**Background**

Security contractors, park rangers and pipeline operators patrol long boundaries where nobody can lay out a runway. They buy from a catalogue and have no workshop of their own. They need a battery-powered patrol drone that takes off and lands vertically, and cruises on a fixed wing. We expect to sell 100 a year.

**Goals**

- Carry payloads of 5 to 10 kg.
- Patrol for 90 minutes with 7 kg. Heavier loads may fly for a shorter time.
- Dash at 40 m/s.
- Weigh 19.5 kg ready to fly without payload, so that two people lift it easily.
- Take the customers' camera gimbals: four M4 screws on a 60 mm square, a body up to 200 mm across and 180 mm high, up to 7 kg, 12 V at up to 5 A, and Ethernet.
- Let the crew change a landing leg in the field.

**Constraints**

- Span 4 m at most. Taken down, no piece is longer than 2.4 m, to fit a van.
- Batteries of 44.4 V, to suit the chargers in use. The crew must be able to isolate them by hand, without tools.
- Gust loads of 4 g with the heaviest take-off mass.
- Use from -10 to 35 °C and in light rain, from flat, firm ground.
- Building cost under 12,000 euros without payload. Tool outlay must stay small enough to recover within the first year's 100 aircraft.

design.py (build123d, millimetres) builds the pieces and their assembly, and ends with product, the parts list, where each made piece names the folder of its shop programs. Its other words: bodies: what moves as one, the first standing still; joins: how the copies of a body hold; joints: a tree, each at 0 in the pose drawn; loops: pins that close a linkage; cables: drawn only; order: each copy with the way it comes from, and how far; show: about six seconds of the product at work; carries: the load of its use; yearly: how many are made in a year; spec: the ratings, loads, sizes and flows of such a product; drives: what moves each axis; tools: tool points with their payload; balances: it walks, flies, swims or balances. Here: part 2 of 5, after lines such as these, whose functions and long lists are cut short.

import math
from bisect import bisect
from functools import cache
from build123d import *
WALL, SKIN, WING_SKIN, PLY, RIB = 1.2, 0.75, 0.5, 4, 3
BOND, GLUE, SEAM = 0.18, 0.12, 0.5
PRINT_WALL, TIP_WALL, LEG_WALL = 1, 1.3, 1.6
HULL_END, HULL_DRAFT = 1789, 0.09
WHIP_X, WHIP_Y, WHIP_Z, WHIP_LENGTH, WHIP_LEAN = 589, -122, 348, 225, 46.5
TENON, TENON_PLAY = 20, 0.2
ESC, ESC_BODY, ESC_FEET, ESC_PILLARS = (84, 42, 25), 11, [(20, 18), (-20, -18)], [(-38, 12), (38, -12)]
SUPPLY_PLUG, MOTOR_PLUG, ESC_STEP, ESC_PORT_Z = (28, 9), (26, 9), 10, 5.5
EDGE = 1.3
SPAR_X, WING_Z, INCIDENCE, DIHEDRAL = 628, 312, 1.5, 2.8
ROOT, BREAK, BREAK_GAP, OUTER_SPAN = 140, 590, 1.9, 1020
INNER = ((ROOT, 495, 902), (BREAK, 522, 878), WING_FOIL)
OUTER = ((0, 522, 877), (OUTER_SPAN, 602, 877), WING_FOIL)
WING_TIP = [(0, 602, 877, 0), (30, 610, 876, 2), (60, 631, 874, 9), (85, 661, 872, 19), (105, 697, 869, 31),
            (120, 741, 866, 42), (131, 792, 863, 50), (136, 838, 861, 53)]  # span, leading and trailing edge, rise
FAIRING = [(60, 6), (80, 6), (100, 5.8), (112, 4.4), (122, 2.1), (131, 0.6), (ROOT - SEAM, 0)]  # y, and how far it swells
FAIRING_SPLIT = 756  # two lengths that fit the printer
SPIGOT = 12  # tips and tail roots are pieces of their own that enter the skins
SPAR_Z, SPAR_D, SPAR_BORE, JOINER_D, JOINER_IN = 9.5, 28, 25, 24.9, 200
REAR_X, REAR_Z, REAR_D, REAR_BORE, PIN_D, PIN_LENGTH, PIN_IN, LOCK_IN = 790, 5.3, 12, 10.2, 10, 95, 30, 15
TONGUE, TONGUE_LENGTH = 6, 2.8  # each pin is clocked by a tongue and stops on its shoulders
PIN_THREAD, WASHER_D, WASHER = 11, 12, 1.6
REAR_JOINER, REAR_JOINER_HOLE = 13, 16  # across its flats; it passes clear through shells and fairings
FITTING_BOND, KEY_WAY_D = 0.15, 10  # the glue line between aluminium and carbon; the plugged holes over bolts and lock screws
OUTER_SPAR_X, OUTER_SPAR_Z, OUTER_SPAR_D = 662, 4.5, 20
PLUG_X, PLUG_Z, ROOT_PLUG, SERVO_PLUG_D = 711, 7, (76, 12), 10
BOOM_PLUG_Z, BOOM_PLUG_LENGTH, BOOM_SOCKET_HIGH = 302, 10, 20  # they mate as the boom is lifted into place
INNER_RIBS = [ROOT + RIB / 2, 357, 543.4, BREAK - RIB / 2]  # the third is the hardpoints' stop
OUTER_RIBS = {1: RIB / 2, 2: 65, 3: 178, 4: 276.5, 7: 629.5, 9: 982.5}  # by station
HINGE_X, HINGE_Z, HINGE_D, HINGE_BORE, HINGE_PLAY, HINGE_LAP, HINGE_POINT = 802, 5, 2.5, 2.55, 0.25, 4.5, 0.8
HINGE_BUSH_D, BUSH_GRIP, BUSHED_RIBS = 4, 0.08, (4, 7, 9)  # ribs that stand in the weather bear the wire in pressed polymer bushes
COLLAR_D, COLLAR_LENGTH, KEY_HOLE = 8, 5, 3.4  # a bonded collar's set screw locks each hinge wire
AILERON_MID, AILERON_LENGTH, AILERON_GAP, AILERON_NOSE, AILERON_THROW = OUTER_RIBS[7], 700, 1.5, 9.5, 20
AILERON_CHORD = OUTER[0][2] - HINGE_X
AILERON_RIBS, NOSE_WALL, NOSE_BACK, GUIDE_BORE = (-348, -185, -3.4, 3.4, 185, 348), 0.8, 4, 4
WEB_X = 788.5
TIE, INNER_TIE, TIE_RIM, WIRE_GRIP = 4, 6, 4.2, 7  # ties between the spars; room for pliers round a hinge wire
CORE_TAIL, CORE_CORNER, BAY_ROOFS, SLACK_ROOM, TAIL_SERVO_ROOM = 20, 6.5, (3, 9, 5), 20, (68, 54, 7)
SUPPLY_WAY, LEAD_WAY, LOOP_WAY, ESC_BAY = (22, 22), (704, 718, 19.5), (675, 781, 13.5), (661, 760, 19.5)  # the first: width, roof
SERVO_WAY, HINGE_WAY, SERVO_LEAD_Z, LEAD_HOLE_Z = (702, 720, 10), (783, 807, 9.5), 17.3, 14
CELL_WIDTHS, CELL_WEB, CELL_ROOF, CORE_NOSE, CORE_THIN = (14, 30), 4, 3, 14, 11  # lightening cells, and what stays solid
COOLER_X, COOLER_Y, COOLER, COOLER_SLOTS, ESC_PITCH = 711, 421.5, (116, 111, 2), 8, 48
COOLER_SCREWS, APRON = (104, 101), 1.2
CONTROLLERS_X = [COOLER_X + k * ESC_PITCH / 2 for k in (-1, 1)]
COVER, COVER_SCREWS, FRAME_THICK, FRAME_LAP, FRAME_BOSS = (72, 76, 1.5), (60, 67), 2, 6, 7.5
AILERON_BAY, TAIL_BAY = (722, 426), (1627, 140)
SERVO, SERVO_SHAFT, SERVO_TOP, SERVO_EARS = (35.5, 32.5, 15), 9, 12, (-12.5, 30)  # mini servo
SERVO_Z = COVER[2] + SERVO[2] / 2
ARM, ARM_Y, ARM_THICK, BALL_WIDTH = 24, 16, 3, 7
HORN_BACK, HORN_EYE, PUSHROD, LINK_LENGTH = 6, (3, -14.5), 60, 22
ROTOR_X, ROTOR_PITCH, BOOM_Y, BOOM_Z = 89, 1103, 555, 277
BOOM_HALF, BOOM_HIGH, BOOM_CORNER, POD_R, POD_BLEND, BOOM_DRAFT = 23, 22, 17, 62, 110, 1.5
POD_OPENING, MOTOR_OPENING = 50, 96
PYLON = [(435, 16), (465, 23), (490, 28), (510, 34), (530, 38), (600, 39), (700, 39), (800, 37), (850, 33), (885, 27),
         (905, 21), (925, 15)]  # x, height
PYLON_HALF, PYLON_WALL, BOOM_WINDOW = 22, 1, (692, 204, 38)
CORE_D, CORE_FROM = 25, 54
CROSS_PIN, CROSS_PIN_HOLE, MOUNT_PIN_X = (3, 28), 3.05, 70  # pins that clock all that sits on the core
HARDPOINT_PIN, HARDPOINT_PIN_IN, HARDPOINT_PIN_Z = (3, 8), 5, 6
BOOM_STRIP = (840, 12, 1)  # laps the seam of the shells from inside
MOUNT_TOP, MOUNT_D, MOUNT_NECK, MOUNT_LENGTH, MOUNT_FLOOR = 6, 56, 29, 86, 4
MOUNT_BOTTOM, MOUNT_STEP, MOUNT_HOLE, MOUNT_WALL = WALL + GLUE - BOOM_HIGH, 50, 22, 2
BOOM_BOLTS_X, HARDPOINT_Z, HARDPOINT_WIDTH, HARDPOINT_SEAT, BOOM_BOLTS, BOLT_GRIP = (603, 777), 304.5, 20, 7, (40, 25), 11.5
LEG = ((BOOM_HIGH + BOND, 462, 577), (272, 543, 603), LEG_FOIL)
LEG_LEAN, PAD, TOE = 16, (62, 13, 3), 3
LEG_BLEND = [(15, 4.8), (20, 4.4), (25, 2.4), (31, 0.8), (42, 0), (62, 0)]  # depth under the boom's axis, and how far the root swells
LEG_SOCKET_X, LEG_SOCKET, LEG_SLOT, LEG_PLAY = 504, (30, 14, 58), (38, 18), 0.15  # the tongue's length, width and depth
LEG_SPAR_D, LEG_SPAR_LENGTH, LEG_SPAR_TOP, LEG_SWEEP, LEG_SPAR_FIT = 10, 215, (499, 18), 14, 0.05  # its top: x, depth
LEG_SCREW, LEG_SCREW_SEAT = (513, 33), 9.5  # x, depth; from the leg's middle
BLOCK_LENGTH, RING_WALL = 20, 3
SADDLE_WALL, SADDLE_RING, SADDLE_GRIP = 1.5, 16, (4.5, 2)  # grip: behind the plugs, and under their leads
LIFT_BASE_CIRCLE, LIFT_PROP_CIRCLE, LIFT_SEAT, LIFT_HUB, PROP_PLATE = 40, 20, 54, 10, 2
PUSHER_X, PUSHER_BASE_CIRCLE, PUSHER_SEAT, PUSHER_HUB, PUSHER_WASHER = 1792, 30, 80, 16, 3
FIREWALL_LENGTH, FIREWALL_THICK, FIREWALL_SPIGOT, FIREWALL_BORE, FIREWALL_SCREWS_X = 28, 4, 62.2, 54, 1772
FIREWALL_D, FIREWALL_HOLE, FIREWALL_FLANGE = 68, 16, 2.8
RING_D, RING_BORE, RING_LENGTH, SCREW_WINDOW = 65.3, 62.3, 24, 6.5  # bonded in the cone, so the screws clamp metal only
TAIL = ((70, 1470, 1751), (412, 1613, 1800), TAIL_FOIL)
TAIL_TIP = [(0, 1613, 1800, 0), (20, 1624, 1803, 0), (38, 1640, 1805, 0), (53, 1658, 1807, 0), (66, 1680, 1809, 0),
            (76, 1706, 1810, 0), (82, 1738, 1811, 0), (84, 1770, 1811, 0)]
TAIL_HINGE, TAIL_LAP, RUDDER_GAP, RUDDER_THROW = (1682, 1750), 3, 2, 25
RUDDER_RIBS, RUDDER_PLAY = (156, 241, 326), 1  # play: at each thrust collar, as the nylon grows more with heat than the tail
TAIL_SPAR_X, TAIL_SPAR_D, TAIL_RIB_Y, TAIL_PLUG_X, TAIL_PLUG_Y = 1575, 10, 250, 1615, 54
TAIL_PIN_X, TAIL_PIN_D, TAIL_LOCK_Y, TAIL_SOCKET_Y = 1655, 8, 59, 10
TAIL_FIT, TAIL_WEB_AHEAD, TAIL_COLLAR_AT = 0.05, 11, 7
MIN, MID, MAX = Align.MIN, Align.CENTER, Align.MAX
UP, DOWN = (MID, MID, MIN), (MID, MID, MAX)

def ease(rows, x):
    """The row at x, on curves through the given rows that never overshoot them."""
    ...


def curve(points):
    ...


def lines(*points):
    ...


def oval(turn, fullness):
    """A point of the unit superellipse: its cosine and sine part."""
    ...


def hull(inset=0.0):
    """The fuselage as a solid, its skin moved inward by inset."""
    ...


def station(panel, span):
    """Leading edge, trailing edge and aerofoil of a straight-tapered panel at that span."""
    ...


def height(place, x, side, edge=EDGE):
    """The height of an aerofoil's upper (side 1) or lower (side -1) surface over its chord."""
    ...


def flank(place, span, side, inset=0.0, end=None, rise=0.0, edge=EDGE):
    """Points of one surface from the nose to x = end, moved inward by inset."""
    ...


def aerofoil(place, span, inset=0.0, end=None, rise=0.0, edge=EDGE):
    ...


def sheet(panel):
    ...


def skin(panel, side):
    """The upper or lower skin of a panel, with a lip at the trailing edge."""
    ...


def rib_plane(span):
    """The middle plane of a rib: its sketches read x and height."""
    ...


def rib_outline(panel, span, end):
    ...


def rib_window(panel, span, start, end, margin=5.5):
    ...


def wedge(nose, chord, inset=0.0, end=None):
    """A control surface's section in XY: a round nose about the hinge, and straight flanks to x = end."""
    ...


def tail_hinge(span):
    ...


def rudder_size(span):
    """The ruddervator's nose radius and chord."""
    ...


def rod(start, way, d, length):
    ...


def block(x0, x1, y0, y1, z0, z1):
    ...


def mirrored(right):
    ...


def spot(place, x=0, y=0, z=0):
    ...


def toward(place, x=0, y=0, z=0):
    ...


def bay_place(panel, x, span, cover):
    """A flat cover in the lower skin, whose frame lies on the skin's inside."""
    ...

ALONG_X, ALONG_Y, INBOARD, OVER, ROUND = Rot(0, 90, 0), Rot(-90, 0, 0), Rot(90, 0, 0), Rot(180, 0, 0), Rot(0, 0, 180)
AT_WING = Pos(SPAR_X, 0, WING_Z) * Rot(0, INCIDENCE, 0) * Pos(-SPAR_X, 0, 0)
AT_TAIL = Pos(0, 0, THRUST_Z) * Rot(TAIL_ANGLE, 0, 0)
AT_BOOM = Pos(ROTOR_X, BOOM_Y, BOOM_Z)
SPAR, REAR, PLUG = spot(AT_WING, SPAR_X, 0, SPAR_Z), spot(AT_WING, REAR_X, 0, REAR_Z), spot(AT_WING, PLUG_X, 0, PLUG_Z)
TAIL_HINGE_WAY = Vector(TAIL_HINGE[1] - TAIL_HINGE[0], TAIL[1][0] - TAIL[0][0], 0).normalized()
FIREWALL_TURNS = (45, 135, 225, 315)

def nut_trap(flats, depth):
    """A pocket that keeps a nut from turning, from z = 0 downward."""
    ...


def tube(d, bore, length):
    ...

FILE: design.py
def make_firewall():
    """z = 0 is the pusher's seat: 4 x M4 on a 30 circle."""
    rim, spigot, bore, hole = FIREWALL_D / 2, FIREWALL_SPIGOT / 2, FIREWALL_BORE / 2, FIREWALL_HOLE / 2
    with BuildPart() as wall:
        with BuildSketch(Plane.XZ):
            Polygon((hole, 0), (rim - 0.5, 0), (rim, -0.5), (rim, -FIREWALL_FLANGE), (spigot, -FIREWALL_FLANGE),
                    (spigot, 0.6 - FIREWALL_LENGTH),
                    (spigot - 0.6, -FIREWALL_LENGTH), (bore, -FIREWALL_LENGTH), (bore, -FIREWALL_THICK),
                    (hole, -FIREWALL_THICK), align=None)
        revolve(axis=Axis.Z)
        with PolarLocations(PUSHER_BASE_CIRCLE / 2, 4):
            Hole(2.25)
        with Locations((0, 0, FIREWALL_SCREWS_X - PUSHER_X)), PolarLocations(bore + 2, 4, FIREWALL_TURNS[0]):
            Cylinder(1.5, 8, rotation=(0, 90, 0), mode=Mode.SUBTRACT)
    return wall.part


def make_tail_ring():
    """Takes the firewall's spigot; z = 0 is the cone's end."""
    with BuildPart() as sleeve:
        with BuildSketch(Plane.XZ):
            outer, bore = RING_D / 2, RING_BORE / 2
            Polygon((bore + 0.4, 0), (outer, 0), (outer, -RING_LENGTH), (bore, -RING_LENGTH), (bore, -0.4), align=None)
        revolve(axis=Axis.Z)
        with Locations((0, 0, FIREWALL_SCREWS_X - HULL_END)), PolarLocations(outer, 4, FIREWALL_TURNS[0]):
            Cylinder(1.7, 8, rotation=(0, 90, 0), mode=Mode.SUBTRACT)
    return sleeve.part


@cache
def fairing():
    """The hollow wing root on the fuselage's right side, in the wing's frame."""
    lead, trail, (thick, camber) = station(INNER, ROOT)

    def body(wall):
        sections = []
        for y, swell in FAIRING:
            chord = trail - lead + 4 * swell
            place = (lead - 1.5 * swell, trail + 2.5 * swell, ((thick * (trail - lead) + 2 * swell) / chord, camber))
            sections.append(aerofoil(place, y - 1.5 * wall, wall, trail - 30 if wall else None))
        return Solid.make_loft(sections)

    outside, room, grown = body(0), body(1.8), AT_WING.inverse() * hull(-GLUE)
    with BuildPart() as root:
        add(outside)
        add(room, mode=Mode.SUBTRACT)
        add(grown, mode=Mode.SUBTRACT)
        with BuildSketch(rib_plane(ROOT)):
            with Locations((SPAR_X, SPAR_Z)):
                Circle(JOINER_D / 2 + 0.1)
            with Locations((REAR_X, REAR_Z)):
                Circle(REAR_JOINER_HOLE / 2)
            with Locations((PLUG_X, PLUG_Z)):
                Rectangle(ROOT_PLUG[0] + 0.3, ROOT_PLUG[1] + 0.3)
        extrude(amount=6, mode=Mode.SUBTRACT)
    return root.part


def fairing_length(keep, whip=False):
    whole, trap = fairing(), Pos(0, 0, -8) * nut_trap(10, 4)
    with BuildPart() as length:
        add(whole)
        split(bisect_by=Plane.YZ.offset(FAIRING_SPLIT), keep=keep)
        if whip:
            with Locations(AT_WING.inverse() * Pos(WHIP_X, -WHIP_Y, WHIP_Z)):
                Cylinder(8, 11, align=DOWN)
                Cylinder(3.2, 9, align=DOWN, mode=Mode.SUBTRACT)
                add(trap, mode=Mode.SUBTRACT)
    return length.part


def make_right_root_nose():
    return fairing_length(Keep.BOTTOM)


def make_left_root_nose():
    return mirrored(fairing_length(Keep.BOTTOM, whip=True))


def make_right_root_tail():
    return fairing_length(Keep.TOP)


def make_left_root_tail():
    return mirrored(fairing_length(Keep.TOP))


# Wing

def cover_window(x, span, cover):
    with BuildSketch() as window:
        with Locations((x, span)):
            RectangleRounded(cover[0] + 2 * SEAM, cover[1] + 2 * SEAM, 4 + SEAM)
    return window.sketch


# Where a key reaches the boom's bolts and the wing's lock screws
KEY_WAYS = [(x - 0.5, BOOM_Y) for x in BOOM_BOLTS_X] + [(REAR_X, ROOT + LOCK_IN), (REAR_X, BREAK - LOCK_IN)]


def inner_windows(side):
    with BuildSketch() as windows:
        if side > 0:
            with Locations(*KEY_WAYS):
                Circle(KEY_WAY_D / 2)
        else:
            add(cover_window(COOLER_X, COOLER_Y, COOLER))
            with Locations((BOOM_WINDOW[0], BOOM_Y)):
                RectangleRounded(*BOOM_WINDOW[1:], 4)
    return windows.sketch


AILERON_COLLAR_Y = OUTER_RIBS[2] - (RIB + COLLAR_LENGTH) / 2 - 0.1


def outer_windows(side):
    with BuildSketch() as windows:
        with Locations((HINGE_X - HINGE_LAP, AILERON_MID)):
            Rectangle(AILERON_CHORD + 20, AILERON_LENGTH + 2 * AILERON_GAP, align=(MIN, MID))
        if side < 0:
            add(cover_window(*AILERON_BAY, COVER))
        else:
            with Locations((HINGE_X, AILERON_COLLAR_Y)):
                Circle(KEY_HOLE / 2)
    return windows.sketch


def tail_windows(side):
    with BuildSketch() as windows:
        a, b = TAIL[0][0] - 20, TAIL[1][0] + 20
        Polygon((tail_hinge(a) - TAIL_LAP, a), (HULL_END + 60, a), (HULL_END + 60, b), (tail_hinge(b) - TAIL_LAP, b), align=None)
        if side < 0:
            add(cover_window(*TAIL_BAY, COVER))
    return windows.sketch


@cache
def trimmed_skin(panel, side, windows):
    blank, cuts = skin(panel, side), windows(side)
    with BuildPart() as trimmed:
        add(blank)
        extrude(cuts, amount=50, both=True, mode=Mode.SUBTRACT)
    return trimmed.part


def make_right_inner_upper_skin():
    return trimmed_skin(INNER, 1, inner_windows)


def make_right_inner_lower_skin():
    return trimmed_skin(INNER, -1, inner_windows)


def make_left_inner_upper_skin():
    return mirrored(make_right_inner_upper_skin())


def make_left_inner_lower_skin():
    return mirrored(make_right_inner_lower_skin())


def make_right_outer_upper_skin():
    return trimmed_skin(OUTER, 1, outer_windows)


def make_right_outer_lower_skin():
    return trimmed_skin(OUTER, -1, outer_windows)


def make_left_outer_upper_skin():
    return mirrored(make_right_outer_upper_skin())


def make_left_outer_lower_skin():
    return mirrored(make_right_outer_lower_skin())


# The boom's sockets lie against the third rib, mouth down, with their backs through it
BOOM_PLUG_Y, BOOM_SOCKET_BACK_Z = INNER_RIBS[2] + (RIB + MOTOR_PLUG[1]) / 2 + 0.1, BOOM_PLUG_Z + BOOM_SOCKET_HIGH - MOTOR_PLUG[1] / 2
BOOM_SOCKET_BACK = BOOM_PLUG_Y - INNER_RIBS[2] + RIB / 2


def inner_rib(number):
    span = INNER_RIBS[number]
    lead, trail, _ = station(INNER, span)
    outline = rib_outline(INNER, span, trail - 12)
    windows = [rib_window(INNER, span, lead + 26, SPAR_X - (38 if number == 2 else 26), 7)]
    if number == 1:
        windows.append(rib_window(INNER, span, SPAR_X + 26, REAR_X - 30, 4.6))
    with BuildPart() as rib:
        with BuildSketch(Plane.XZ):
            add(outline)
            add(windows, mode=Mode.SUBTRACT)
            with Locations((SPAR_X, SPAR_Z)):
                Circle(SPAR_D / 2 + 0.08, mode=Mode.SUBTRACT)
            with Locations((REAR_X, REAR_Z)):
                Circle(REAR_D / 2 + 0.08, mode=Mode.SUBTRACT)
            with Locations((PLUG_X, PLUG_Z)):
                if number == 0:
                    Rectangle(ROOT_PLUG[0] + 0.2, ROOT_PLUG[1] + 0.2, mode=Mode.SUBTRACT)
                if number == 3:
                    Circle(SERVO_PLUG_D / 2 + 0.08, mode=Mode.SUBTRACT)
            if number == 2:
                with Locations((PLUG_X, LEAD_HOLE_Z)):
                    Circle(4, mode=Mode.SUBTRACT)
                with Locations(*[tuple(spot(AT_WING.inverse(), x, 0, BOOM_SOCKET_BACK_Z))[::2] for x in CONTROLLERS_X]):
                    Rectangle(MOTOR_PLUG[0] + 0.2, MOTOR_PLUG[1] + 0.2, rotation=INCIDENCE, mode=Mode.SUBTRACT)
                with Locations(*[tuple(spot(AT_WING.inverse(), x, 0, HARDPOINT_Z + HARDPOINT_PIN_Z))[::2] for x in BOOM_BOLTS_X]):
                    Circle(HARDPOINT_PIN[0] / 2 + 0.05, mode=Mode.SUBTRACT)
        extrude(amount=RIB / 2, both=True)
    return rib.part


def make_inner_rib_1():
    return inner_rib(0)


def make_inner_rib_2():
    return inner_rib(1)


def make_inner_rib_3():
    return inner_rib(2)


def make_inner_rib_4():
    return inner_rib(3)


def spar_tie(holes, thick, window=False):
    """A plate that rings two tubes, given as (x, z, diameter), and joins them."""
    with BuildPart() as tie:
        with BuildSketch(Plane.XZ):
            (x0, z0, d0), (x1, z1, d1) = holes
            slope, spread = math.atan2(z1 - z0, x1 - x0), math.acos((d0 - d1) / 2 / math.hypot(x1 - x0, z1 - z0))
            for rim, mode in [(TIE_RIM, Mode.ADD)] + [(0, Mode.SUBTRACT)] * window:
                Polygon(*[(x + (d / 2 + rim) * math.cos(slope + side * spread), z + (d / 2 + rim) * math.sin(slope + side * spread))
                          for side in (-1, 1) for x, z, d in holes[::-side]], align=None, mode=mode)
            for x, z, d in holes:
                with Locations((x, z)):
                    Circle(d / 2 + TIE_RIM)
                    Circle(d / 2, mode=Mode.SUBTRACT)
        extrude(amount=thick / 2, both=True)
    return tie.part


INNER_TIES = (INNER_RIBS[0] + (RIB + INNER_TIE) / 2 + 0.05, INNER_RIBS[-1] - (RIB + INNER_TIE) / 2 - 0.05)
OUTER_TIES = [OUTER_RIBS[k] + (RIB + TIE) / 2 + 0.05 for k in (1, 3)]


def make_inner_tie():
    """Bonded to each end rib: the boom's pitching moment goes through the main spar to the rear joiner."""
    return spar_tie([(SPAR_X, SPAR_Z, SPAR_D + 0.16), (REAR_X, REAR_Z, REAR_D + 0.16)], INNER_TIE, window=True)


def outer_tie(span):
    """Bonded to a rib: it hands the outer spar's bending load to the joiner."""
    room = rib_outline(OUTER, span + (TIE - RIB) / 2, WEB_X)
    plate = spar_tie([(SPAR_X, level(SPAR_Z, span), JOINER_D + 0.36), (OUTER_SPAR_X, OUTER_SPAR_Z, OUTER_SPAR_D + 0.16)], TIE)
    with BuildPart() as tie:
        with BuildSketch(Plane.XZ):
            add(room)
        extrude(amount=TIE, both=True)
        add(plate, mode=Mode.INTERSECT)
    return tie.part


def make_outer_tie_1():
    return outer_tie(OUTER_TIES[0])


def make_outer_tie_2():
    return outer_tie(OUTER_TIES[1])


def level(z, span):
    """Where a level line from the inner wing, z over its chord, meets an outer rib."""
    return (z - span * math.sin(math.radians(DIHEDRAL))) / math.cos(math.radians(DIHEDRAL))


def outer_rib(number):
    span = OUTER_RIBS[number]
    lead, trail, _ = station(OUTER, span)
    in_front_of_aileron = abs(span - AILERON_MID) < AILERON_LENGTH / 2
    outline = rib_outline(OUTER, span, WEB_X - RIB / 2 - 0.05 if in_front_of_aileron else trail - 12)
    windows = [rib_window(OUTER, span, OUTER_SPAR_X + 20, WEB_X - 22)] if number > 1 else []
    nose_end = (SPAR_X - 4 if number <= 3 else OUTER_SPAR_X) - 20
    if nose_end - lead > 45:
        windows.append(rib_window(OUTER, span, lead + 24, nose_end, 6.5))
    with BuildPart() as rib:
        with BuildSketch(Plane.XZ):
            add(outline)
            if span == AILERON_MID:
                with Locations((HINGE_X - 10, HINGE_Z)):
                    SlotCenterToCenter(20, 9)
            add(windows, mode=Mode.SUBTRACT)
            holes = [(OUTER_SPAR_X, OUTER_SPAR_Z, OUTER_SPAR_D + 0.16)]
            holes += [(SPAR_X, level(SPAR_Z, span), JOINER_D + 0.3)] * (number <= 3)
            if number == 1:
                holes += [(REAR_X, level(REAR_Z, span), PIN_D + 0.3), (PLUG_X, level(PLUG_Z, span), SERVO_PLUG_D + 0.3)]
            if number == 2:
                with Locations((REAR_X, level(REAR_Z, span))):
                    Rectangle(TONGUE + 0.1, PIN_D + 0.4, mode=Mode.SUBTRACT)
            holes += [(HINGE_X, HINGE_Z, HINGE_BUSH_D if number in BUSHED_RIBS else HINGE_BORE if number > 1 else WIRE_GRIP)]
            for x, z, d in holes:
                with Locations((x, z)):
                    Circle(d / 2, mode=Mode.SUBTRACT)
        extrude(amount=RIB / 2, both=True)
    return rib.part


def make_outer_rib_1():
    return outer_rib(1)


def make_outer_rib_2():
    return outer_rib(2)


def make_outer_rib_3():
    return outer_rib(3)


def make_outer_rib_4():
    return outer_rib(4)


def make_outer_rib_7():
    return outer_rib(7)


def make_outer_rib_9():
    return outer_rib(9)


# The bays that foam fills, from span to span
RIB_GAP = RIB / 2 + 0.1
CORE_BAYS = {INNER: [(ROOT + LOCK_IN + 6, INNER_RIBS[1] - RIB_GAP), (INNER_RIBS[1] + RIB_GAP, INNER_RIBS[2] - RIB_GAP)],
             OUTER: [(OUTER_RIBS[a] + RIB_GAP + (TIE + 1) * (a == 3), OUTER_RIBS[b] - RIB_GAP) for a, b in ((2, 3), (3, 4), (4, 7), (7, 9))],
             TAIL: [(TAIL[0][0] + SPIGOT + 0.2, TAIL_RIB_Y - RIB_GAP), (TAIL_RIB_Y + RIB_GAP, TAIL[1][0] - SPIGOT - 0.2)]}


def core_end(panel, number, span):
    """A core ends near the trailing edge, or at the web ahead of the control surface."""
    if panel == TAIL:
        return tail_hinge(span) - TAIL_WEB_AHEAD - RIB_GAP / TAIL_HINGE_WAY.Y
    return WEB_X - RIB_GAP if panel == OUTER and number > 2 else station(panel, span)[1] - CORE_TAIL


def core_channels(panel, number):
    """The tubes that a core is lowered onto: x, diameter, and height at each end."""
    spans = CORE_BAYS[panel][number - 1]
    if panel == INNER:
        return [(SPAR_X, SPAR_D, SPAR_Z, SPAR_Z), (REAR_X, REAR_D, REAR_Z, REAR_Z)]
    if panel == TAIL:
        return [(TAIL_SPAR_X, TAIL_SPAR_D, 0, 0)] * (number == 1)
    joined = [(SPAR_X, JOINER_D, *[level(SPAR_Z, y) for y in spans])] * (number == 1)
    return [(OUTER_SPAR_X, OUTER_SPAR_D, OUTER_SPAR_Z, OUTER_SPAR_Z), *joined]


def core_pockets(panel, number):
    """Ways for leads and hinge wire, and bays for controllers and servo: from x, to x, from span, to span, roof.

    Under a way the skin is bare, so each is narrow, or floored by the cooler's frame.
    """
    start, end = CORE_BAYS[panel][number - 1]
    start, end, beside = start - 20, end + 20, FRAME_LAP + 1

    def bay(x, span, cover, roof, inboard):
        return x - cover[0] / 2 - beside, x + cover[0] / 2 + beside, span - cover[1] / 2 - beside - inboard, span + cover[1] / 2 + beside, roof

    def way(size, first=start, last=end):
        return *size[:2], first, last, size[2]

    if panel == INNER and number == 1:
        return [way((x - SUPPLY_WAY[0] / 2, x + SUPPLY_WAY[0] / 2, SUPPLY_WAY[1])) for x in CONTROLLERS_X] + [way(LEAD_WAY)]
    if panel == INNER:
        return [bay(COOLER_X, COOLER_Y, COOLER, BAY_ROOFS[0], SLACK_ROOM), way(ESC_BAY, last=COOLER_Y + ESC[0] / 2 + beside),
                way(LOOP_WAY, first=COOLER_Y + ESC[0] / 2 - beside), way(LEAD_WAY, first=COOLER_Y + ESC[0] / 2 - beside)]
    if panel == TAIL:
        (x, span), (length, width, roof) = TAIL_BAY, TAIL_SERVO_ROOM
        servo = (x - length / 2, x + length / 2, span - width / 2, span + width / 2, roof)
        return [bay(x, span, COVER, BAY_ROOFS[2], SLACK_ROOM), servo] * (number == 1)
    if number <= 2:
        return [way(SERVO_WAY), way(HINGE_WAY)]
    return [(*SERVO_WAY[:2], start, AILERON_BAY[1], BAY_ROOFS[1]), bay(*AILERON_BAY, COVER, BAY_ROOFS[1], SLACK_ROOM)] * (number == 3)


def core_cells(panel, number):
    """Pockets from below between the ways, in the same form: they leave a lining under the upper skin, and webs that hold the lower."""
    spans = CORE_BAYS[panel][number - 1]
    if (panel, number) == (TAIL, 1):
        spans = (spans[0], core_pockets(panel, number)[0][3], spans[1])
    return [cell for start, end in zip(spans, spans[1:]) for cell in cell_row(panel, number, start, end)]


def cell_row(panel, number, start, end):
    place = station(panel, end)
    rear = min(*[core_end(panel, number, y) - CELL_WEB for y in (start, end)],
               max(x for x in range(round(place[0]), round(place[1])) if height(place, x, 1) - height(place, x, -1) > CORE_THIN))
    taken = [(x - d / 2, x + d / 2) for x, d, _, _ in core_channels(panel, number)]
    taken += [(x0, x1) for x0, x1, y0, y1, _ in core_pockets(panel, number) if y0 < start < y1]
    taken = [(x0, x1) for x0, x1 in taken if not any(a < x0 and x1 < b for a, b in taken)]
    edges = [place[0] + CORE_NOSE, *[x for x0, x1 in sorted(taken) for x in (x0 - CELL_WEB, x1 + CELL_WEB)], rear]
    cells = []
    for front, back in zip(edges[::2], edges[1::2]):
        count = math.ceil((back - front + CELL_WEB) / (CELL_WIDTHS[1] + CELL_WEB)) * (back - front >= CELL_WIDTHS[0])
        for k in range(count):
            x0, x1 = (front + (back - front + CELL_WEB) * j / count - gap for j, gap in ((k, 0), (k + 1, CELL_WEB)))
            roof = min(height(station(panel, y), x, 1) for x in (x0, x1) for y in (start, end)) - sheet(panel) - GLUE - CELL_ROOF
            cells.append((x0, x1, start + CELL_WEB, end - CELL_WEB, round(roof, 1)))
    return cells


def core_body(panel, number):
    return Solid.make_loft([aerofoil(station(panel, y), y, sheet(panel) + GLUE, core_end(panel, number, y))
                            for y in CORE_BAYS[panel][number - 1]], ruled=True)


@cache
def foam_core(panel, number):
    """Rigid foam, bonded to both skins and the spars: it keeps the skins from buckling and backs their seams."""
    spans, body = CORE_BAYS[panel][number - 1], core_body(panel, number)
    with BuildPart() as core:
        add(body)
        for x, d, first, last in core_channels(panel, number):
            way = Vector(0, spans[1] - spans[0], last - first)
            with BuildSketch(Plane((x, spans[0], first), (1, 0, 0), -way).offset(5)):
                Circle(d / 2 + GLUE)
                Rectangle(d + 2 * GLUE, 40, align=(MID, MAX))
            extrude(amount=-way.length - 10, mode=Mode.SUBTRACT)
        for x0, x1, y0, y1, roof in core_pockets(panel, number) + core_cells(panel, number):
            with BuildSketch(Plane.XY.offset(roof)), Locations(((x0 + x1) / 2, (y0 + y1) / 2)):
                RectangleRounded(x1 - x0, y1 - y0, CORE_CORNER)
            extrude(amount=-50, mode=Mode.SUBTRACT)
    return core.part


def make_right_inner_core_1():
    return foam_core(INNER, 1)


def make_left_inner_core_1():
    return mirrored(make_right_inner_core_1())


def make_right_inner_core_2():
    return foam_core(INNER, 2)


def make_left_inner_core_2():
    return mirrored(make_right_inner_core_2())


def make_right_outer_core_1():
    return foam_core(OUTER, 1)


def make_left_outer_core_1():
    return mirrored(make_right_outer_core_1())


def make_right_outer_core_2():
    return foam_core(OUTER, 2)


def make_left_outer_core_2():
    return mirrored(make_right_outer_core_2())


def make_right_outer_core_3():
    return foam_core(OUTER, 3)


def make_left_outer_core_3():
    return mirrored(make_right_outer_core_3())

def make_right_outer_core_4():
    return foam_core(OUTER, 4)


def make_left_outer_core_4():
    return mirrored(make_right_outer_core_4())


def make_wing_web():
    """Closes the wing ahead of the aileron; the middle hinge rib passes through it."""
    spans = [AILERON_MID + (AILERON_LENGTH / 2 + AILERON_GAP) * k / 2 for k in range(-2, 3)]
    edges = [[(y, height(station(OUTER, y), WEB_X + RIB / 2, side) - side * (WING_SKIN + GLUE)) for y in spans] for side in (-1, 1)]
    with BuildPart() as web:
        with BuildSketch(Plane.YZ.offset(WEB_X)):
            Polygon(*edges[0], *edges[1][::-1], align=None)
            with Locations((AILERON_MID, HINGE_Z)):
                Rectangle(RIB + TENON_PLAY, 9 + TENON_PLAY, mode=Mode.SUBTRACT)
        extrude(amount=RIB / 2, both=True)
    return web.part


def spigot_faces(place, wall, span, bore_span, end):
    """The outside and the bore of a spigot that is glued into a pair of skins."""
    lead, trail, (thick, camber) = place
    slim = (lead + 6, trail, (thick - 4.5 / (trail - lead), camber))
    return Face(aerofoil(place, span, wall + GLUE, end)), Face(aerofoil(slim, bore_span, SKIN, end - 8))


def tip(rows, panel, hollow, end):
    """A hollow tip, solid beyond y = hollow and along its trailing edge, with a spigot that enters the skins up to x = end; y = 0 is the skins' end."""
    foil, steps = panel[2], 12
    shapes = [ease(rows, rows[-1][0] * math.sin(math.pi / 2 * k / steps)) for k in range(steps + 1)]
    outside = Solid.make_loft([aerofoil((lead, trail, foil), y + BOND, rise=rise) for y, lead, trail, rise in shapes])
    room = Solid.make_loft([aerofoil((lead + y / 25, trail, foil), y + BOND, TIP_WALL, lead + 0.88 * (trail - lead), rise)
                            for y, lead, trail, rise in shapes[:bisect(shapes, [hollow]) + 1]])
    room &= block(0, 2 * HULL_END, 3, hollow, -100, 100)
    spigot, bore = spigot_faces(station(panel, panel[1][0]), sheet(panel), 1, 5, end)
    with BuildPart() as cap:
        add(outside)
        add(room, mode=Mode.SUBTRACT)
        extrude(spigot, amount=SPIGOT + 1, dir=(0, -1, 0))
        extrude(bore, amount=SPIGOT + 6, dir=(0, -1, 0), mode=Mode.SUBTRACT)
    return cap.part


@cache
def make_right_wing_tip():
    return tip(WING_TIP, OUTER, 122, HINGE_X + 4)


def make_left_wing_tip():
    return mirrored(make_right_wing_tip())


def make_aileron_skin():
    outside, inside = Face(wedge(AILERON_NOSE, AILERON_CHORD)), Face(wedge(AILERON_NOSE, AILERON_CHORD, SKIN, AILERON_CHORD - SKIN))
    with BuildPart() as half:
        with BuildSketch(Plane.XZ):
            add(outside)
            add(inside, mode=Mode.SUBTRACT)
        extrude(amount=AILERON_LENGTH / 2, both=True)
        split(bisect_by=Plane.XY.offset(BOND / 2))
        Box(2 * AILERON_NOSE, 2 * RIB, 4 * AILERON_NOSE, align=(MAX, MID, MID), mode=Mode.SUBTRACT)
    return half.part


def make_aileron_rib():
    outline = Face(wedge(AILERON_NOSE, AILERON_CHORD, SKIN + GLUE, AILERON_CHORD - 12))
    with BuildPart() as rib:
        with BuildSketch(Plane.XZ):
            add(outline)
            Circle(HINGE_BORE / 2, mode=Mode.SUBTRACT)
        extrude(amount=RIB / 2, both=True)
    return rib.part


def aileron_nose(clear):
    """Laps the skins' seam from inside, and leads the hinge wire from rib to rib."""
    outside, inside = (Face(wedge(AILERON_NOSE, AILERON_CHORD, SKIN + GLUE + k * NOSE_WALL, NOSE_BACK + k)) for k in (0, 1))
    with BuildPart() as nose:
        with BuildSketch(Plane.XZ):
            add(outside)
            add(inside, mode=Mode.SUBTRACT)
            Rectangle(AILERON_NOSE - SKIN - NOSE_WALL / 2, NOSE_WALL, align=(MAX, MID))
            Circle(GUIDE_BORE / 2 + NOSE_WALL)
            Circle(GUIDE_BORE / 2, mode=Mode.SUBTRACT)
        extrude(amount=clear / 2 - RIB_GAP, both=True)
    return nose.part


def make_aileron_nose_1():
    return aileron_nose(AILERON_RIBS[1] - AILERON_RIBS[0])


def make_aileron_nose_2():
    return aileron_nose(AILERON_RIBS[2] - AILERON_RIBS[1])


def hinge_wire(length):
    """Pointed, so that it finds each hole."""
    with BuildPart() as wire:
        Cylinder(HINGE_D / 2, length, align=UP)
        chamfer(wire.edges().filter_by(GeomType.CIRCLE), HINGE_POINT)
    return wire.part


# With the outer wing off and the collar's screw slack, the wire is drawn out at the root
AILERON_WIRE_OUT, AILERON_WIRE = 1.2, OUTER_SPAN - SPIGOT + 0.8


def make_aileron_wire():
    return hinge_wire(AILERON_WIRE)


def make_rear_spar():
    stock = tube(REAR_D, REAR_BORE, BREAK - ROOT)
    with BuildPart() as spar:
        add(stock)
        with Locations((0, 0, LOCK_IN), (0, 0, BREAK - ROOT - LOCK_IN)):
            Cylinder(2.25, 2 * REAR_D, rotation=(90, 0, 0), mode=Mode.SUBTRACT)
    return spar.part


def locked_pin(d, length, hole_at, thread, end_thread=0):
    """A pin with a lead-in at its tip, z = 0, a cross thread for its lock screw, and a tongue beyond its shoulders at z = length."""
    with BuildPart() as pin:
        Cylinder(d / 2, length + TONGUE_LENGTH, align=UP)
        chamfer(pin.edges().sort_by(Axis.Z)[0], 1)
        add([block(side * TONGUE / 2, side * d, -d, d, length, length + d) for side in (-1, 1)], mode=Mode.SUBTRACT)
        with Locations((0, 0, hole_at)):
            Cylinder(thread / 2, 2 * d, rotation=(90, 0, 0), mode=Mode.SUBTRACT)
        if end_thread:
            with Locations((0, 0, length + TONGUE_LENGTH)):
                Hole(thread / 2, end_thread)
    return pin.part


def make_rear_joiner():
    """A hexagon bar through both side plates, which carry the wings' pitching moment; each end is a pin with a thread for its lock screw."""
    with BuildPart() as bar:
        Cylinder(PIN_D / 2, 2 * (ROOT + PIN_IN))
        chamfer(bar.edges().filter_by(GeomType.CIRCLE), 1)
        with BuildSketch():
            RegularPolygon(REAR_JOINER / 2, 6, major_radius=False)
        extrude(amount=ROOT - SEAM, both=True)
        with Locations((0, 0, -ROOT - LOCK_IN), (0, 0, ROOT + LOCK_IN)):
            Cylinder(2, 2 * PIN_D, rotation=(90, 0, 0), mode=Mode.SUBTRACT)
    return bar.part


def make_wing_pin():
    return locked_pin(PIN_D, PIN_LENGTH, PIN_IN - LOCK_IN, 4, PIN_THREAD)


def hardpoint(centre, d, number, top):
    """A block on a spar that takes one boom bolt, pinned to the rib at its side; the origin is on the spar's axis."""
    bolt_x, base = BOOM_BOLTS_X[number] - centre.X, HARDPOINT_Z - centre.Z
    seat, back = base + BOOM_BOLTS[number] - BOLT_GRIP, d / 2 + 3
    with BuildPart() as point:
        with BuildSketch(Plane.XZ):
            front, wall = bolt_x - HARDPOINT_SEAT, bolt_x + HARDPOINT_SEAT
            Polygon((front, base), (back, base), (back, top), (wall, top), (wall, seat), (front, seat), align=None)
            Circle(d / 2 + FITTING_BOND, mode=Mode.SUBTRACT)
        extrude(amount=HARDPOINT_WIDTH / 2, both=True)
        with Locations((bolt_x, 0, seat)):
            Hole(2.75)
        add([rod((bolt_x, side * HARDPOINT_WIDTH / 2, base + HARDPOINT_PIN_Z), (0, -side, 0), CROSS_PIN_HOLE, HARDPOINT_PIN_IN)
             for side in (-1, 1)], mode=Mode.SUBTRACT)
    return point.part


def make_front_hardpoint():
    return hardpoint(SPAR, SPAR_D, 0, 16.5)


def make_rear_hardpoint():
    return hardpoint(REAR, REAR_D, 1, 8.5)


def under_skin(panel, inset):
    """The room inside a panel's skins, less the inset."""
    return Solid.make_loft([aerofoil((lead, trail, panel[2]), span, sheet(panel) + GLUE + inset, trail - 12 - 20 * inset)
                            for span, lead, trail in panel[:2]], ruled=True)


@cache
def cover_frame(panel, bay, cover, screws):
    """A frame that lies on the lower skin's inside, with a flat seat and four screw bosses for a cover."""
    room, seat = bay_place(panel, *bay, cover).inverse() * under_skin(panel, 0), cover_window(0, 0, cover)
    with BuildPart() as frame:
        with BuildSketch(Plane.XY.offset(cover[2] + FRAME_THICK)):
            RectangleRounded(cover[0] + 2 * FRAME_LAP, cover[1] + 2 * FRAME_LAP, 4)
            RectangleRounded(cover[0] - 3, screws[1] - 9, 3, mode=Mode.SUBTRACT)
        extrude(amount=-9)
        add(room, mode=Mode.INTERSECT)
        extrude(Pos(0, 0, cover[2]) * seat, amount=-9, mode=Mode.SUBTRACT)
        with Locations((0, 0, cover[2])), GridLocations(*screws, 2, 2):
            Cylinder(3.5, FRAME_BOSS, align=UP)
            Cylinder(1.15, FRAME_BOSS, align=UP, mode=Mode.SUBTRACT)
    return frame.part


@cache
def make_right_cooler_frame():
    """Its apron backs the skin under the loops of the phase leads."""
    rim, into = cover_frame(INNER, (COOLER_X, COOLER_Y), COOLER, COOLER_SCREWS), bay_place(INNER, COOLER_X, COOLER_Y, COOLER).inverse()
    patch = block(LOOP_WAY[0] + 1, LOOP_WAY[1] - 1, COOLER_Y + COOLER[1] / 2 + FRAME_LAP + 2, BOOM_Y - BOOM_WINDOW[2] / 2, -30, 0)
    patch += block(LOOP_WAY[0] + 1, COOLER_X + COOLER[0] / 2, COOLER_Y + COOLER[1] / 2 + 2, BOOM_Y - BOOM_WINDOW[2] / 2, -30, 0)
    apron = (patch & under_skin(INNER, 0.02)) - under_skin(INNER, APRON)
    with BuildPart() as frame:
        add(rim)
        add(into * apron)
    return frame.part


def make_left_cooler_frame():
    return mirrored(make_right_cooler_frame())


def make_right_aileron_frame():
    return cover_frame(OUTER, AILERON_BAY, COVER, COVER_SCREWS)


def make_left_aileron_frame():
    return mirrored(make_right_aileron_frame())


def make_right_tail_frame():
    return cover_frame(TAIL, TAIL_BAY, COVER, COVER_SCREWS)


def make_left_tail_frame():
    return mirrored(make_right_tail_frame())


# The controllers lie on the panel with their open side: each blows air in through the inboard slots, along its fins, and out outboard
LIFT_ESCS = [Pos(x - COOLER_X, 0, COOLER[2] + ESC[2]) * Rot(0, 0, 90) * OVER for x in CONTROLLERS_X]


def make_cooler_panel():
    with BuildPart() as panel:
        with BuildSketch():
            RectangleRounded(*COOLER[:2], 4)
            with GridLocations(*COOLER_SCREWS, 2, 2):
                Circle(1.7, mode=Mode.SUBTRACT)
            with Locations(*[tuple(spot(esc, *hole))[:2] for esc in LIFT_ESCS for hole in ESC_PILLARS]):
                Circle(1.7, mode=Mode.SUBTRACT)
            with GridLocations(ESC_PITCH / 4, 46, COOLER_SLOTS, 2):
                SlotOverall(40, 4, rotation=90, mode=Mode.SUBTRACT)
        extrude(amount=COOLER[2])
    return panel.part


def make_servo_cover():
    """The servo lies on the cover, its ears screwed to two lugs; its arm swings in the slot."""
    ear = SERVO_TOP - 10
    with BuildPart() as cover:
        with BuildSketch():
            RectangleRounded(*COVER[:2], 4)
            with GridLocations(*COVER_SCREWS, 2, 2):
                Circle(1.7, mode=Mode.SUBTRACT)
            with Locations((0, ARM_Y)):
                SlotOverall(32, ARM_THICK + 2, mode=Mode.SUBTRACT)
        extrude(amount=COVER[2])
        with Locations(*[(x, ear, COVER[2]) for x in SERVO_EARS]):
            Box(6.4, 11, SERVO[2] - 2, align=(MID, MAX, MIN))
        add([rod((x, ear, SERVO_Z), (0, -1, 0), 2.3, 11) for x in SERVO_EARS], mode=Mode.SUBTRACT)
    return cover.part


def make_horn():
    with BuildPart() as horn:
        with BuildSketch():
            with Locations((12, 0)):
                RectangleRounded(24, 14, 3)
        extrude(amount=-1.6)
        with BuildSketch(Plane.XZ):
            with BuildLine():
                Polyline((HORN_EYE[0] - 4, HORN_EYE[1]), (0.5, -1), (22, -1), (HORN_EYE[0] + 3.2, HORN_EYE[1] - 2.4))
                RadiusArc((HORN_EYE[0] + 3.2, HORN_EYE[1] - 2.4), (HORN_EYE[0] - 4, HORN_EYE[1]), 4)
            make_face()
            with Locations(HORN_EYE):
                Circle(1.6, mode=Mode.SUBTRACT)
            with Locations((9, -6)):
                Circle(2.5, mode=Mode.SUBTRACT)
        extrude(amount=ARM_THICK / 2, both=True)
    return horn.part


# Booms

def boom_body(inset):
    """The upper half of a boom with its two pods, its skin moved inward by inset."""
    pod, half, blend = POD_R - inset, BOOM_HALF - inset, POD_BLEND + inset
    neck = math.sqrt((pod + blend) ** 2 - (half + blend) ** 2)
    x, y = neck * pod / (pod + blend), (half + blend) * pod / (pod + blend)
    with BuildPart() as body:
        with BuildSketch(Plane.XY.offset(-3 - inset)):
            with BuildLine():
                ThreePointArc((x, y), (-pod, 0), (x, -y))
                ThreePointArc((ROTOR_PITCH - x, y), (ROTOR_PITCH + pod, 0), (ROTOR_PITCH - x, -y))
                for side in (1, -1):
                    RadiusArc((x, side * y), (neck, side * half), -side * blend)
                    Line((neck, side * half), (ROTOR_PITCH - neck, side * half))
                    RadiusArc((ROTOR_PITCH - neck, side * half), (ROTOR_PITCH - x, side * y), -side * blend)
            make_face()
        extrude(amount=BOOM_HIGH + 3, dir=(0, 0, 1), taper=BOOM_DRAFT)
        fillet(body.edges().group_by(Axis.Z)[-1], BOOM_CORNER - inset)
    return body.part


def pylon(inset):
    sections = []
    for k in range(21):
        x, high = ease(PYLON, PYLON[0][0] + (PYLON[-1][0] - PYLON[0][0]) * k / 20)
        wide = PYLON_HALF - inset - max(26 - high, 0) / 3
        points = [Vector(x - ROTOR_X, wide * c * (1 - 0.04 * s), (high + 2 - inset) * s - 2)
                  for c, s in (oval(math.pi * j / 16, 4) for j in range(17))]
        sections.append(Wire([curve(points), *lines(points[-1], points[0])]))
    return Solid.make_loft(sections)


def wing_seat():
    """The wing's underside over the pylon, in the boom's frame, from the nose to beyond the trailing edge."""
    place = station(INNER, BOOM_Y - PYLON_HALF)
    points = [spot(AT_BOOM.inverse() * AT_WING, *p) for p in flank(place, BOOM_Y, -1, -SEAM)]
    return points + [points[-1] + Vector(40, 0, 2)]


def make_boom_upper_shell():
    outside, room, seat = [boom_body(0), pylon(0)], [boom_body(WALL), pylon(PYLON_WALL)], wing_seat()
    seat_face = Face(Wire([curve(seat[:-1]), *lines(seat[-2], seat[-1], seat[-1] + Vector(0, 0, 40), seat[0] + Vector(0, 0, 30), seat[0])]))
    with BuildPart() as top:
        add(outside)
        add(room, mode=Mode.SUBTRACT)
        split(bisect_by=Plane.XY.offset(BOND / 2))
        extrude(seat_face, amount=30, both=True, mode=Mode.SUBTRACT)
        with Locations((0, 0), (ROTOR_PITCH, 0)):
            Cylinder(MOTOR_OPENING / 2, 60, mode=Mode.SUBTRACT)
    return top.part


def boom_windows():
    with BuildSketch() as windows:
        with Locations((0, 0), (ROTOR_PITCH, 0)):
            Circle(POD_OPENING / 2)
        with Locations((LEG_SOCKET_X - ROTOR_X, 0)):
            RectangleRounded(*LEG_SLOT, 5.2)
    return windows.sketch


def make_boom_lower_shell():
    outside, room, windows = boom_body(0), boom_body(WALL), boom_windows()
    with BuildPart() as bottom:
        add(outside)
        add(room, mode=Mode.SUBTRACT)
        split(bisect_by=Plane.XY.offset(BOND / 2))
        extrude(windows, amount=40, mode=Mode.SUBTRACT)
        mirror(about=Plane.XY, mode=Mode.REPLACE)
    return bottom.part


def make_boom_strip():
    with BuildPart() as strip:
        with BuildSketch(Plane.XZ):
            RectangleRounded(*BOOM_STRIP[:2], 2)
        extrude(amount=BOOM_STRIP[2] / 2, both=True)
    return strip.part


def cross_hole(x):
    return rod((x, -CORE_D, 0), (0, 1, 0), CROSS_PIN_HOLE, 2 * CORE_D)


# Where the cross pins stand on the core: motor mounts, blocks, leg socket, plug saddle
CROSS_PINS_X = (ROTOR_X + MOUNT_PIN_X, ROTOR_X + ROTOR_PITCH - MOUNT_PIN_X, *BOOM_BOLTS_X, LEG_SOCKET_X, COOLER_X)


def make_boom_core():
    with BuildPart() as core:
        with BuildSketch(Plane.YZ.offset(CORE_FROM)):
            Circle(CORE_D / 2)
            Circle(CORE_D / 2 - 1.5, mode=Mode.SUBTRACT)
        extrude(amount=ROTOR_PITCH - 2 * CORE_FROM)
        add([cross_hole(x - ROTOR_X) for x in CROSS_PINS_X], mode=Mode.SUBTRACT)
    return core.part


def mount_plan():
    with BuildSketch() as plan:
        Circle(MOUNT_D / 2)
        Rectangle(MOUNT_LENGTH, MOUNT_NECK, align=(MIN, MID))
        fillet(plan.vertices().group_by(Axis.X)[-2], 7)
    return plan.sketch


def mount_pockets():
    with BuildSketch() as pockets:
        Circle(MOUNT_D / 2 - MOUNT_WALL)
        with Locations((38, 0)):
            RectangleRounded(19, MOUNT_NECK - 5, 5.5)
    return pockets.sketch


def make_motor_mount():
    """A cup that takes the lift motor (4 x M4 on a 40 circle), with a socket for the boom's core."""
    plan, pockets = mount_plan(), mount_pockets()
    with BuildPart() as mount:
        with BuildSketch(Plane.XY.offset(MOUNT_BOTTOM)):
            add(plan)
        extrude(amount=MOUNT_NECK / 2 - MOUNT_BOTTOM)
        add(block(-40, MOUNT_STEP, -40, 40, MOUNT_TOP, 40), mode=Mode.SUBTRACT)
        add(block(MOUNT_STEP, 100, -40, 40, -40, -MOUNT_NECK / 2), mode=Mode.SUBTRACT)
        with BuildSketch(Plane.XY.offset(MOUNT_TOP - MOUNT_FLOOR)):
            add(pockets)
        extrude(amount=-30, mode=Mode.SUBTRACT)
        with Locations((0, 0, MOUNT_TOP)):
            Hole(MOUNT_HOLE / 2)
            with PolarLocations(LIFT_BASE_CIRCLE / 2, 4, 45):
                Hole(2.25)
        add([rod((CORE_FROM, 0, 0), (1, 0, 0), CORE_D + 0.1, 40), cross_hole(MOUNT_PIN_X)], mode=Mode.SUBTRACT)
    return mount.part


def core_ring(width, reach, blend):
    """The section of a ring on the boom's core with a post that stands up from it."""
    with BuildSketch() as outline:
        Circle(CORE_D / 2 + RING_WALL)
        Rectangle(width, reach, align=(MID, MIN))
        fillet(outline.vertices().group_by(Axis.Y)[-2], blend)
        Circle(CORE_D / 2 + FITTING_BOND, mode=Mode.SUBTRACT)
    return outline.sketch


def make_boom_block():
    """Bonded and pinned on the boom's core; its post is tapped M5 for a boom bolt."""
    outline = Plane.YZ * core_ring(HARDPOINT_WIDTH, HARDPOINT_Z - BOOM_Z, 4.5)
    with BuildPart() as post:
        extrude(outline, amount=BLOCK_LENGTH / 2, both=True)
        Cylinder(2.5, 30, align=UP, mode=Mode.SUBTRACT)
        add(cross_hole(0), mode=Mode.SUBTRACT)
    return post.part


@cache
def make_right_plug_saddle():
    """Holds the boom's two plugs upright on its core, and props the lower shell."""
    y, floor, bore = BOOM_PLUG_Y - BOOM_Y, BOOM_PLUG_Z - BOOM_PLUG_LENGTH - BOOM_Z, CORE_D / 2 + GLUE
    length, width = MOTOR_PLUG[0] + 2 * GLUE, MOTOR_PLUG[1] + 2 * GLUE
    with BuildPart() as saddle:
        with Locations((0, y, floor + SADDLE_GRIP[0])):
            Box(ESC_PITCH + length + 2 * SADDLE_WALL, width + 2 * SADDLE_WALL, floor / 2 + SADDLE_GRIP[0], align=DOWN)
        Cylinder(bore + SADDLE_WALL, SADDLE_RING, rotation=(0, 90, 0))
        Box(SADDLE_RING, 8, BOOM_HIGH - WALL - GLUE, align=DOWN)
        with Locations(*[(x - COOLER_X, y, floor) for x in CONTROLLERS_X]):
            Box(length, width, BOOM_PLUG_LENGTH, align=UP, mode=Mode.SUBTRACT)
            with Locations((0, 0, SADDLE_GRIP[1])):
                Box(length - 4, width, BOOM_PLUG_LENGTH, align=(MID, MIN, MIN), mode=Mode.SUBTRACT)
        add([rod((-ESC_PITCH, 0, 0), (1, 0, 0), 2 * bore, 2 * ESC_PITCH), cross_hole(0)], mode=Mode.SUBTRACT)
    return saddle.part


def make_left_plug_saddle():
    return mirrored(make_right_plug_saddle())


# The leg leans inward about the boom's axis. In its own frame z runs up its middle plane, and x as in the aircraft
LEG_TILT = Rot(-math.degrees(math.atan(LEG_LEAN / LEG[1][0])), 0, 0)
FOOT = Vector((LEG[1][1] + LEG[1][2]) / 2 - 1, -LEG_LEAN, PAD[2] - BOOM_Z)
AT_LEG_SPAR = LEG_TILT * Pos(LEG_SPAR_TOP[0], 0, -LEG_SPAR_TOP[1]) * Rot(0, 180 - LEG_SWEEP, 0)
AT_LEG_SCREW = LEG_TILT * Pos(LEG_SCREW[0], -LEG_SCREW_SEAT, -LEG_SCREW[1]) * INBOARD
LEG_SPAR_WAY = toward(AT_LEG_SPAR, z=1)


@cache
def make_right_leg():
    """A hollow blade that blends into the boom, with a web round its spar and a pocket for the socket's tongue; z = 0 is the boom's axis."""
    def section(depth, wall=0.0, swell=0.0):
        lead, trail, (thick, camber) = station(LEG, depth)
        place = (lead - 1.5 * swell, trail + 2 * swell, ((thick * (trail - lead) + 2 * swell) / (trail - lead + 3.5 * swell), camber))
        return ALONG_Y * aerofoil(place, depth, wall, lead + 0.87 * (trail - lead) if wall else None, -LEG_LEAN * depth / LEG[1][0],
                                  EDGE + swell / 2)

    (length, width, depth), foot, web = LEG_SOCKET, LEG[1][0], LEG_SPAR_D / 2 + LEG_WALL
    blade = [section(LEG_BLEND[-1][0] + (foot - LEG_BLEND[-1][0]) * k / 5) for k in range(1, 6)]
    outside = Solid.make_loft([section(z, swell=swell) for z, swell in LEG_BLEND] + blade)
    boom = Pos(ROTOR_X, 0, 0) * OVER * boom_body(-BOND)

    def pocket(grow):
        """The tongue, and the way that it takes as the leg slides off along its spar."""
        front, back, low = LEG_SOCKET_X - length / 2 - grow, LEG_SOCKET_X + length / 2 + grow, -depth - grow
        corners = [(front, low), (back, low), (back, 0), (front + low * math.tan(math.radians(LEG_SWEEP)), 0)]
        return LEG_TILT * Solid.extrude(Face(Wire.make_polygon([(x, -width / 2 - grow, z) for x, z in corners])), (0, width + 2 * grow, 0))

    room = Solid.make_loft([section(z, LEG_WALL) for z in (LEG[0][0] + 2 * LEG_WALL, foot - 2 * LEG_WALL)], ruled=True)
    room -= [AT_LEG_SPAR * block(-web, web, -20, 20, 0, LEG_SPAR_LENGTH + LEG_WALL), pocket(4)]
    with BuildPart() as leg:
        add(outside)
        with BuildSketch(Plane(FOOT)), Locations((-TOE / 2, 0)):
            SlotOverall(PAD[0] + 4 + TOE, PAD[1] + 2)
        extrude(amount=-FOOT.Z - foot + 0.5)
        add([boom, room, pocket(LEG_PLAY)], mode=Mode.SUBTRACT)
        add(AT_LEG_SPAR * rod((0, 0, 0), (0, 0, 1), LEG_SPAR_D + 0.2, LEG_SPAR_LENGTH), mode=Mode.SUBTRACT)
        add([AT_LEG_SCREW * rod((0, 0, 0), (0, 0, way), d, LEG_SCREW_SEAT) for way, d in ((-1, 4.5), (1, 8.5))], mode=Mode.SUBTRACT)
        add(rod(FOOT - Vector(9, 0, 0), (0, 0, 1), 4, 9), mode=Mode.SUBTRACT)
    return leg.part


def make_left_leg():
    return mirrored(make_right_leg())


# From the leg's frame into its socket's, whose tongue hangs straight down from the origin
INTO_SOCKET = Pos(-LEG_SOCKET_X, 0, 0) * LEG_TILT.inverse()


@cache
def make_right_leg_socket():
    """Bonded and pinned on the boom's core. Its tongue enters the leg, and takes the leg's spar in a reamed hole; a screw keeps the leg on."""
    length, width, depth = LEG_SOCKET
    outline = OVER * Plane.YZ.location * core_ring(width, depth, 6.5)
    with BuildPart() as socket:
        extrude(outline, amount=length / 2, both=True)
        add([INTO_SOCKET * hole for hole in (AT_LEG_SPAR * rod((0, 0, 0), (0, 0, 1), LEG_SPAR_D + LEG_SPAR_FIT, depth),
                                             AT_LEG_SCREW * rod((0, 0, 0), (0, 0, -1), 4, 2 * LEG_SCREW_SEAT),
                                             cross_hole(LEG_SOCKET_X))], mode=Mode.SUBTRACT)
    return socket.part


def make_left_leg_socket():
    return mirrored(make_right_leg_socket())


def make_foot_pad():
    with BuildPart() as pad:
        with BuildSketch():
            SlotOverall(*PAD[:2])
        extrude(amount=-PAD[2])
    return pad.part


# Tail

def make_right_tail_upper_skin():
    return trimmed_skin(TAIL, 1, tail_windows)


def make_right_tail_lower_skin():
    return trimmed_skin(TAIL, -1, tail_windows)


def make_left_tail_upper_skin():
    return mirrored(make_right_tail_upper_skin())


def make_left_tail_lower_skin():
    return mirrored(make_right_tail_lower_skin())


# With the tail half off and the collar's screw slack, the wire is drawn out at the root
TAIL_WIRE_FROM, TAIL_WIRE = Vector(tail_hinge(36.5), 36.5, 0), 394
TAIL_LOCK_SEAT = 7.5
AT_TAIL_COLLAR = Location(Plane(TAIL_WIRE_FROM + TAIL_HINGE_WAY * (TAIL_COLLAR_AT + COLLAR_LENGTH / 2), z_dir=(0, 0, 1),
                                x_dir=TAIL_HINGE_WAY.cross(Vector(0, 0, 1))))


@cache
def make_right_tail_root():
    """The band between fuselage and skins, with a spigot that enters the skins."""
    top, inside = TAIL[0][0] - BOND, 22
    outside = Solid.make_loft([aerofoil(station(TAIL, y), y) for y in (inside, top)], ruled=True)
    room = Solid.make_loft([aerofoil(station(TAIL, y), y, 1.5, TAIL_PIN_X - 7) for y in (inside - 1, top - 3)], ruled=True)
    spigot, bore = spigot_faces(station(TAIL, top + SPIGOT), SKIN, top + SPIGOT, top + SPIGOT, TAIL_HINGE[0] - 17)
    grown = AT_TAIL.inverse() * hull(-SEAM)
    with BuildPart() as root:
        add(outside)
        add(room, mode=Mode.SUBTRACT)
        extrude(spigot, amount=SPIGOT + 1, dir=(0, -1, 0))
        extrude(bore, amount=SPIGOT - 1, dir=(0, -1, 0), mode=Mode.SUBTRACT)
        add(rod((TAIL_SPAR_X, inside, 0), (0, 1, 0), TAIL_SPAR_D + 4, top + SPIGOT - inside))
        add(grown, mode=Mode.SUBTRACT)
        holes = ((TAIL_SPAR_X, TAIL_SPAR_D + 0.2, 90), (TAIL_PLUG_X, SERVO_PLUG_D + 0.2, 90), (TAIL_PIN_X, TAIL_PIN_D + 2 * TAIL_FIT, top - 2))
        add([rod((x, 0, 0), (0, 1, 0), d, length) for x, d, length in holes], mode=Mode.SUBTRACT)
        add(rod(TAIL_WIRE_FROM, TAIL_HINGE_WAY, HINGE_BORE, 50), mode=Mode.SUBTRACT)
        add(rod(TAIL_WIRE_FROM - TAIL_HINGE_WAY * 5, TAIL_HINGE_WAY, COLLAR_D + 0.2, 5 + TAIL_COLLAR_AT + COLLAR_LENGTH), mode=Mode.SUBTRACT)
        add(rod(AT_TAIL_COLLAR.position, (0, 0, 1), KEY_HOLE, 20), mode=Mode.SUBTRACT)
        add([rod((TAIL_PIN_X, TAIL_LOCK_Y, 0), (0, 0, 1), 3.4, 20), rod((TAIL_PIN_X, TAIL_LOCK_Y, TAIL_LOCK_SEAT), (0, 0, 1), 6.5, 20)],
            mode=Mode.SUBTRACT)
    return root.part


def make_left_tail_root():
    return mirrored(make_right_tail_root())


def make_tail_tip():
    cap, span = tip(TAIL_TIP, TAIL, 73, TAIL_HINGE[1] - 18), TAIL[1][0]
    with BuildPart() as piece:
        add(cap)
        hinge = Vector(tail_hinge(span), 0, 0)
        add(rod(hinge + TAIL_HINGE_WAY * 1.2, TAIL_HINGE_WAY, 7.5, 12))
        add(rod(hinge - TAIL_HINGE_WAY * 2, TAIL_HINGE_WAY, HINGE_BORE, 13.5), mode=Mode.SUBTRACT)
    return piece.part


def make_tail_rib():
    outline = rib_outline(TAIL, TAIL_RIB_Y, tail_hinge(TAIL_RIB_Y) - 13.2)
    window = rib_window(TAIL, TAIL_RIB_Y, TAIL_SPAR_X + 16, tail_hinge(TAIL_RIB_Y) - 40, 4.6)
    with BuildPart() as rib:
        with BuildSketch(Plane.XZ):
            add(outline)
            add(window, mode=Mode.SUBTRACT)
            with Locations((TAIL_SPAR_X, 0)):
                Circle(TAIL_SPAR_D / 2 + 0.08, mode=Mode.SUBTRACT)
        extrude(amount=RIB / 2, both=True)
    return rib.part


def make_right_tail_core_1():
    return foam_core(TAIL, 1)


def make_left_tail_core_1():
    return mirrored(make_right_tail_core_1())


def make_right_tail_core_2():
    return foam_core(TAIL, 2)


def make_left_tail_core_2():
    return mirrored(make_right_tail_core_2())


TAIL_WEB_SPANS = (TAIL[0][0] + 1.5, TAIL[1][0] - 1.5)
AT_TAIL_WEB = Location(Plane((tail_hinge(TAIL_WEB_SPANS[0]) - TAIL_WEB_AHEAD, TAIL_WEB_SPANS[0], 0), TAIL_HINGE_WAY, (0, 0, 1)))


def make_tail_web():
    length = (TAIL_WEB_SPANS[1] - TAIL_WEB_SPANS[0]) / TAIL_HINGE_WAY.Y
    a, b = (height(station(TAIL, y), tail_hinge(y) - TAIL_WEB_AHEAD + RIB / 2, 1) - SKIN - GLUE for y in TAIL_WEB_SPANS)
    with BuildPart() as web:
        with BuildSketch(Plane.XZ):
            Polygon((0, -a), (length, -b), (length, b), (0, a), align=None)
        extrude(amount=RIB / 2, both=True)
    return web.part


def make_ruddervator():
    """Hollow, with three ribs and two reamed thrust collars on the hinge wire; the holes behind it let the powder out."""
    ends = (TAIL[0][0] + RUDDER_GAP, TAIL[1][0] - RUDDER_GAP)

    def body(wall, back):
        sections = []
        for y in (ends[0] + back, ends[1] - back):
            nose, chord = rudder_size(y)
            sections.append(Pos(tail_hinge(y), y, 0) * INBOARD * wedge(nose, chord, wall, 0.85 * chord if wall else None))
        return Solid.make_loft(sections, ruled=True)

    outside, room = body(0, 0), body(0.9, 5)
    with BuildPart() as rudder:
        add(rod(TAIL_WIRE_FROM, TAIL_HINGE_WAY, HINGE_D + 3, TAIL_WIRE))
        add(block(TAIL_HINGE[0] - 20, HULL_END, TAIL[0][0] + RUDDER_PLAY, TAIL[1][0] - RUDDER_PLAY, -20, 20), mode=Mode.INTERSECT)
        add(outside)
        with BuildPart(mode=Mode.SUBTRACT):
            add(room)
            add([block(TAIL_HINGE[0] - 20, HULL_END + 20, y - 1, y + 1, -20, 20) for y in RUDDER_RIBS], mode=Mode.SUBTRACT)
        add(rod(TAIL_WIRE_FROM, TAIL_HINGE_WAY, HINGE_BORE, TAIL_WIRE), mode=Mode.SUBTRACT)
        add([rod((tail_hinge(y - 5), y - 5, 0), TAIL_HINGE_WAY, HINGE_D + HINGE_PLAY, 10) for y in RUDDER_RIBS], mode=Mode.SUBTRACT)
        add([rod((tail_hinge(y) + 10, y - 8, 0), (0, 1, 0), 4.5, 16) for y in (*ends, *RUDDER_RIBS)], mode=Mode.SUBTRACT)
    return rudder.part


def make_tail_wire():
    return hinge_wire(TAIL_WIRE)


TAIL_PIN_TIP = TAIL[0][0] - 3


def make_tail_pin():
    return locked_pin(TAIL_PIN_D, TAIL_PIN_TIP - TAIL_SOCKET_Y, TAIL_PIN_TIP - TAIL_LOCK_Y, 3)
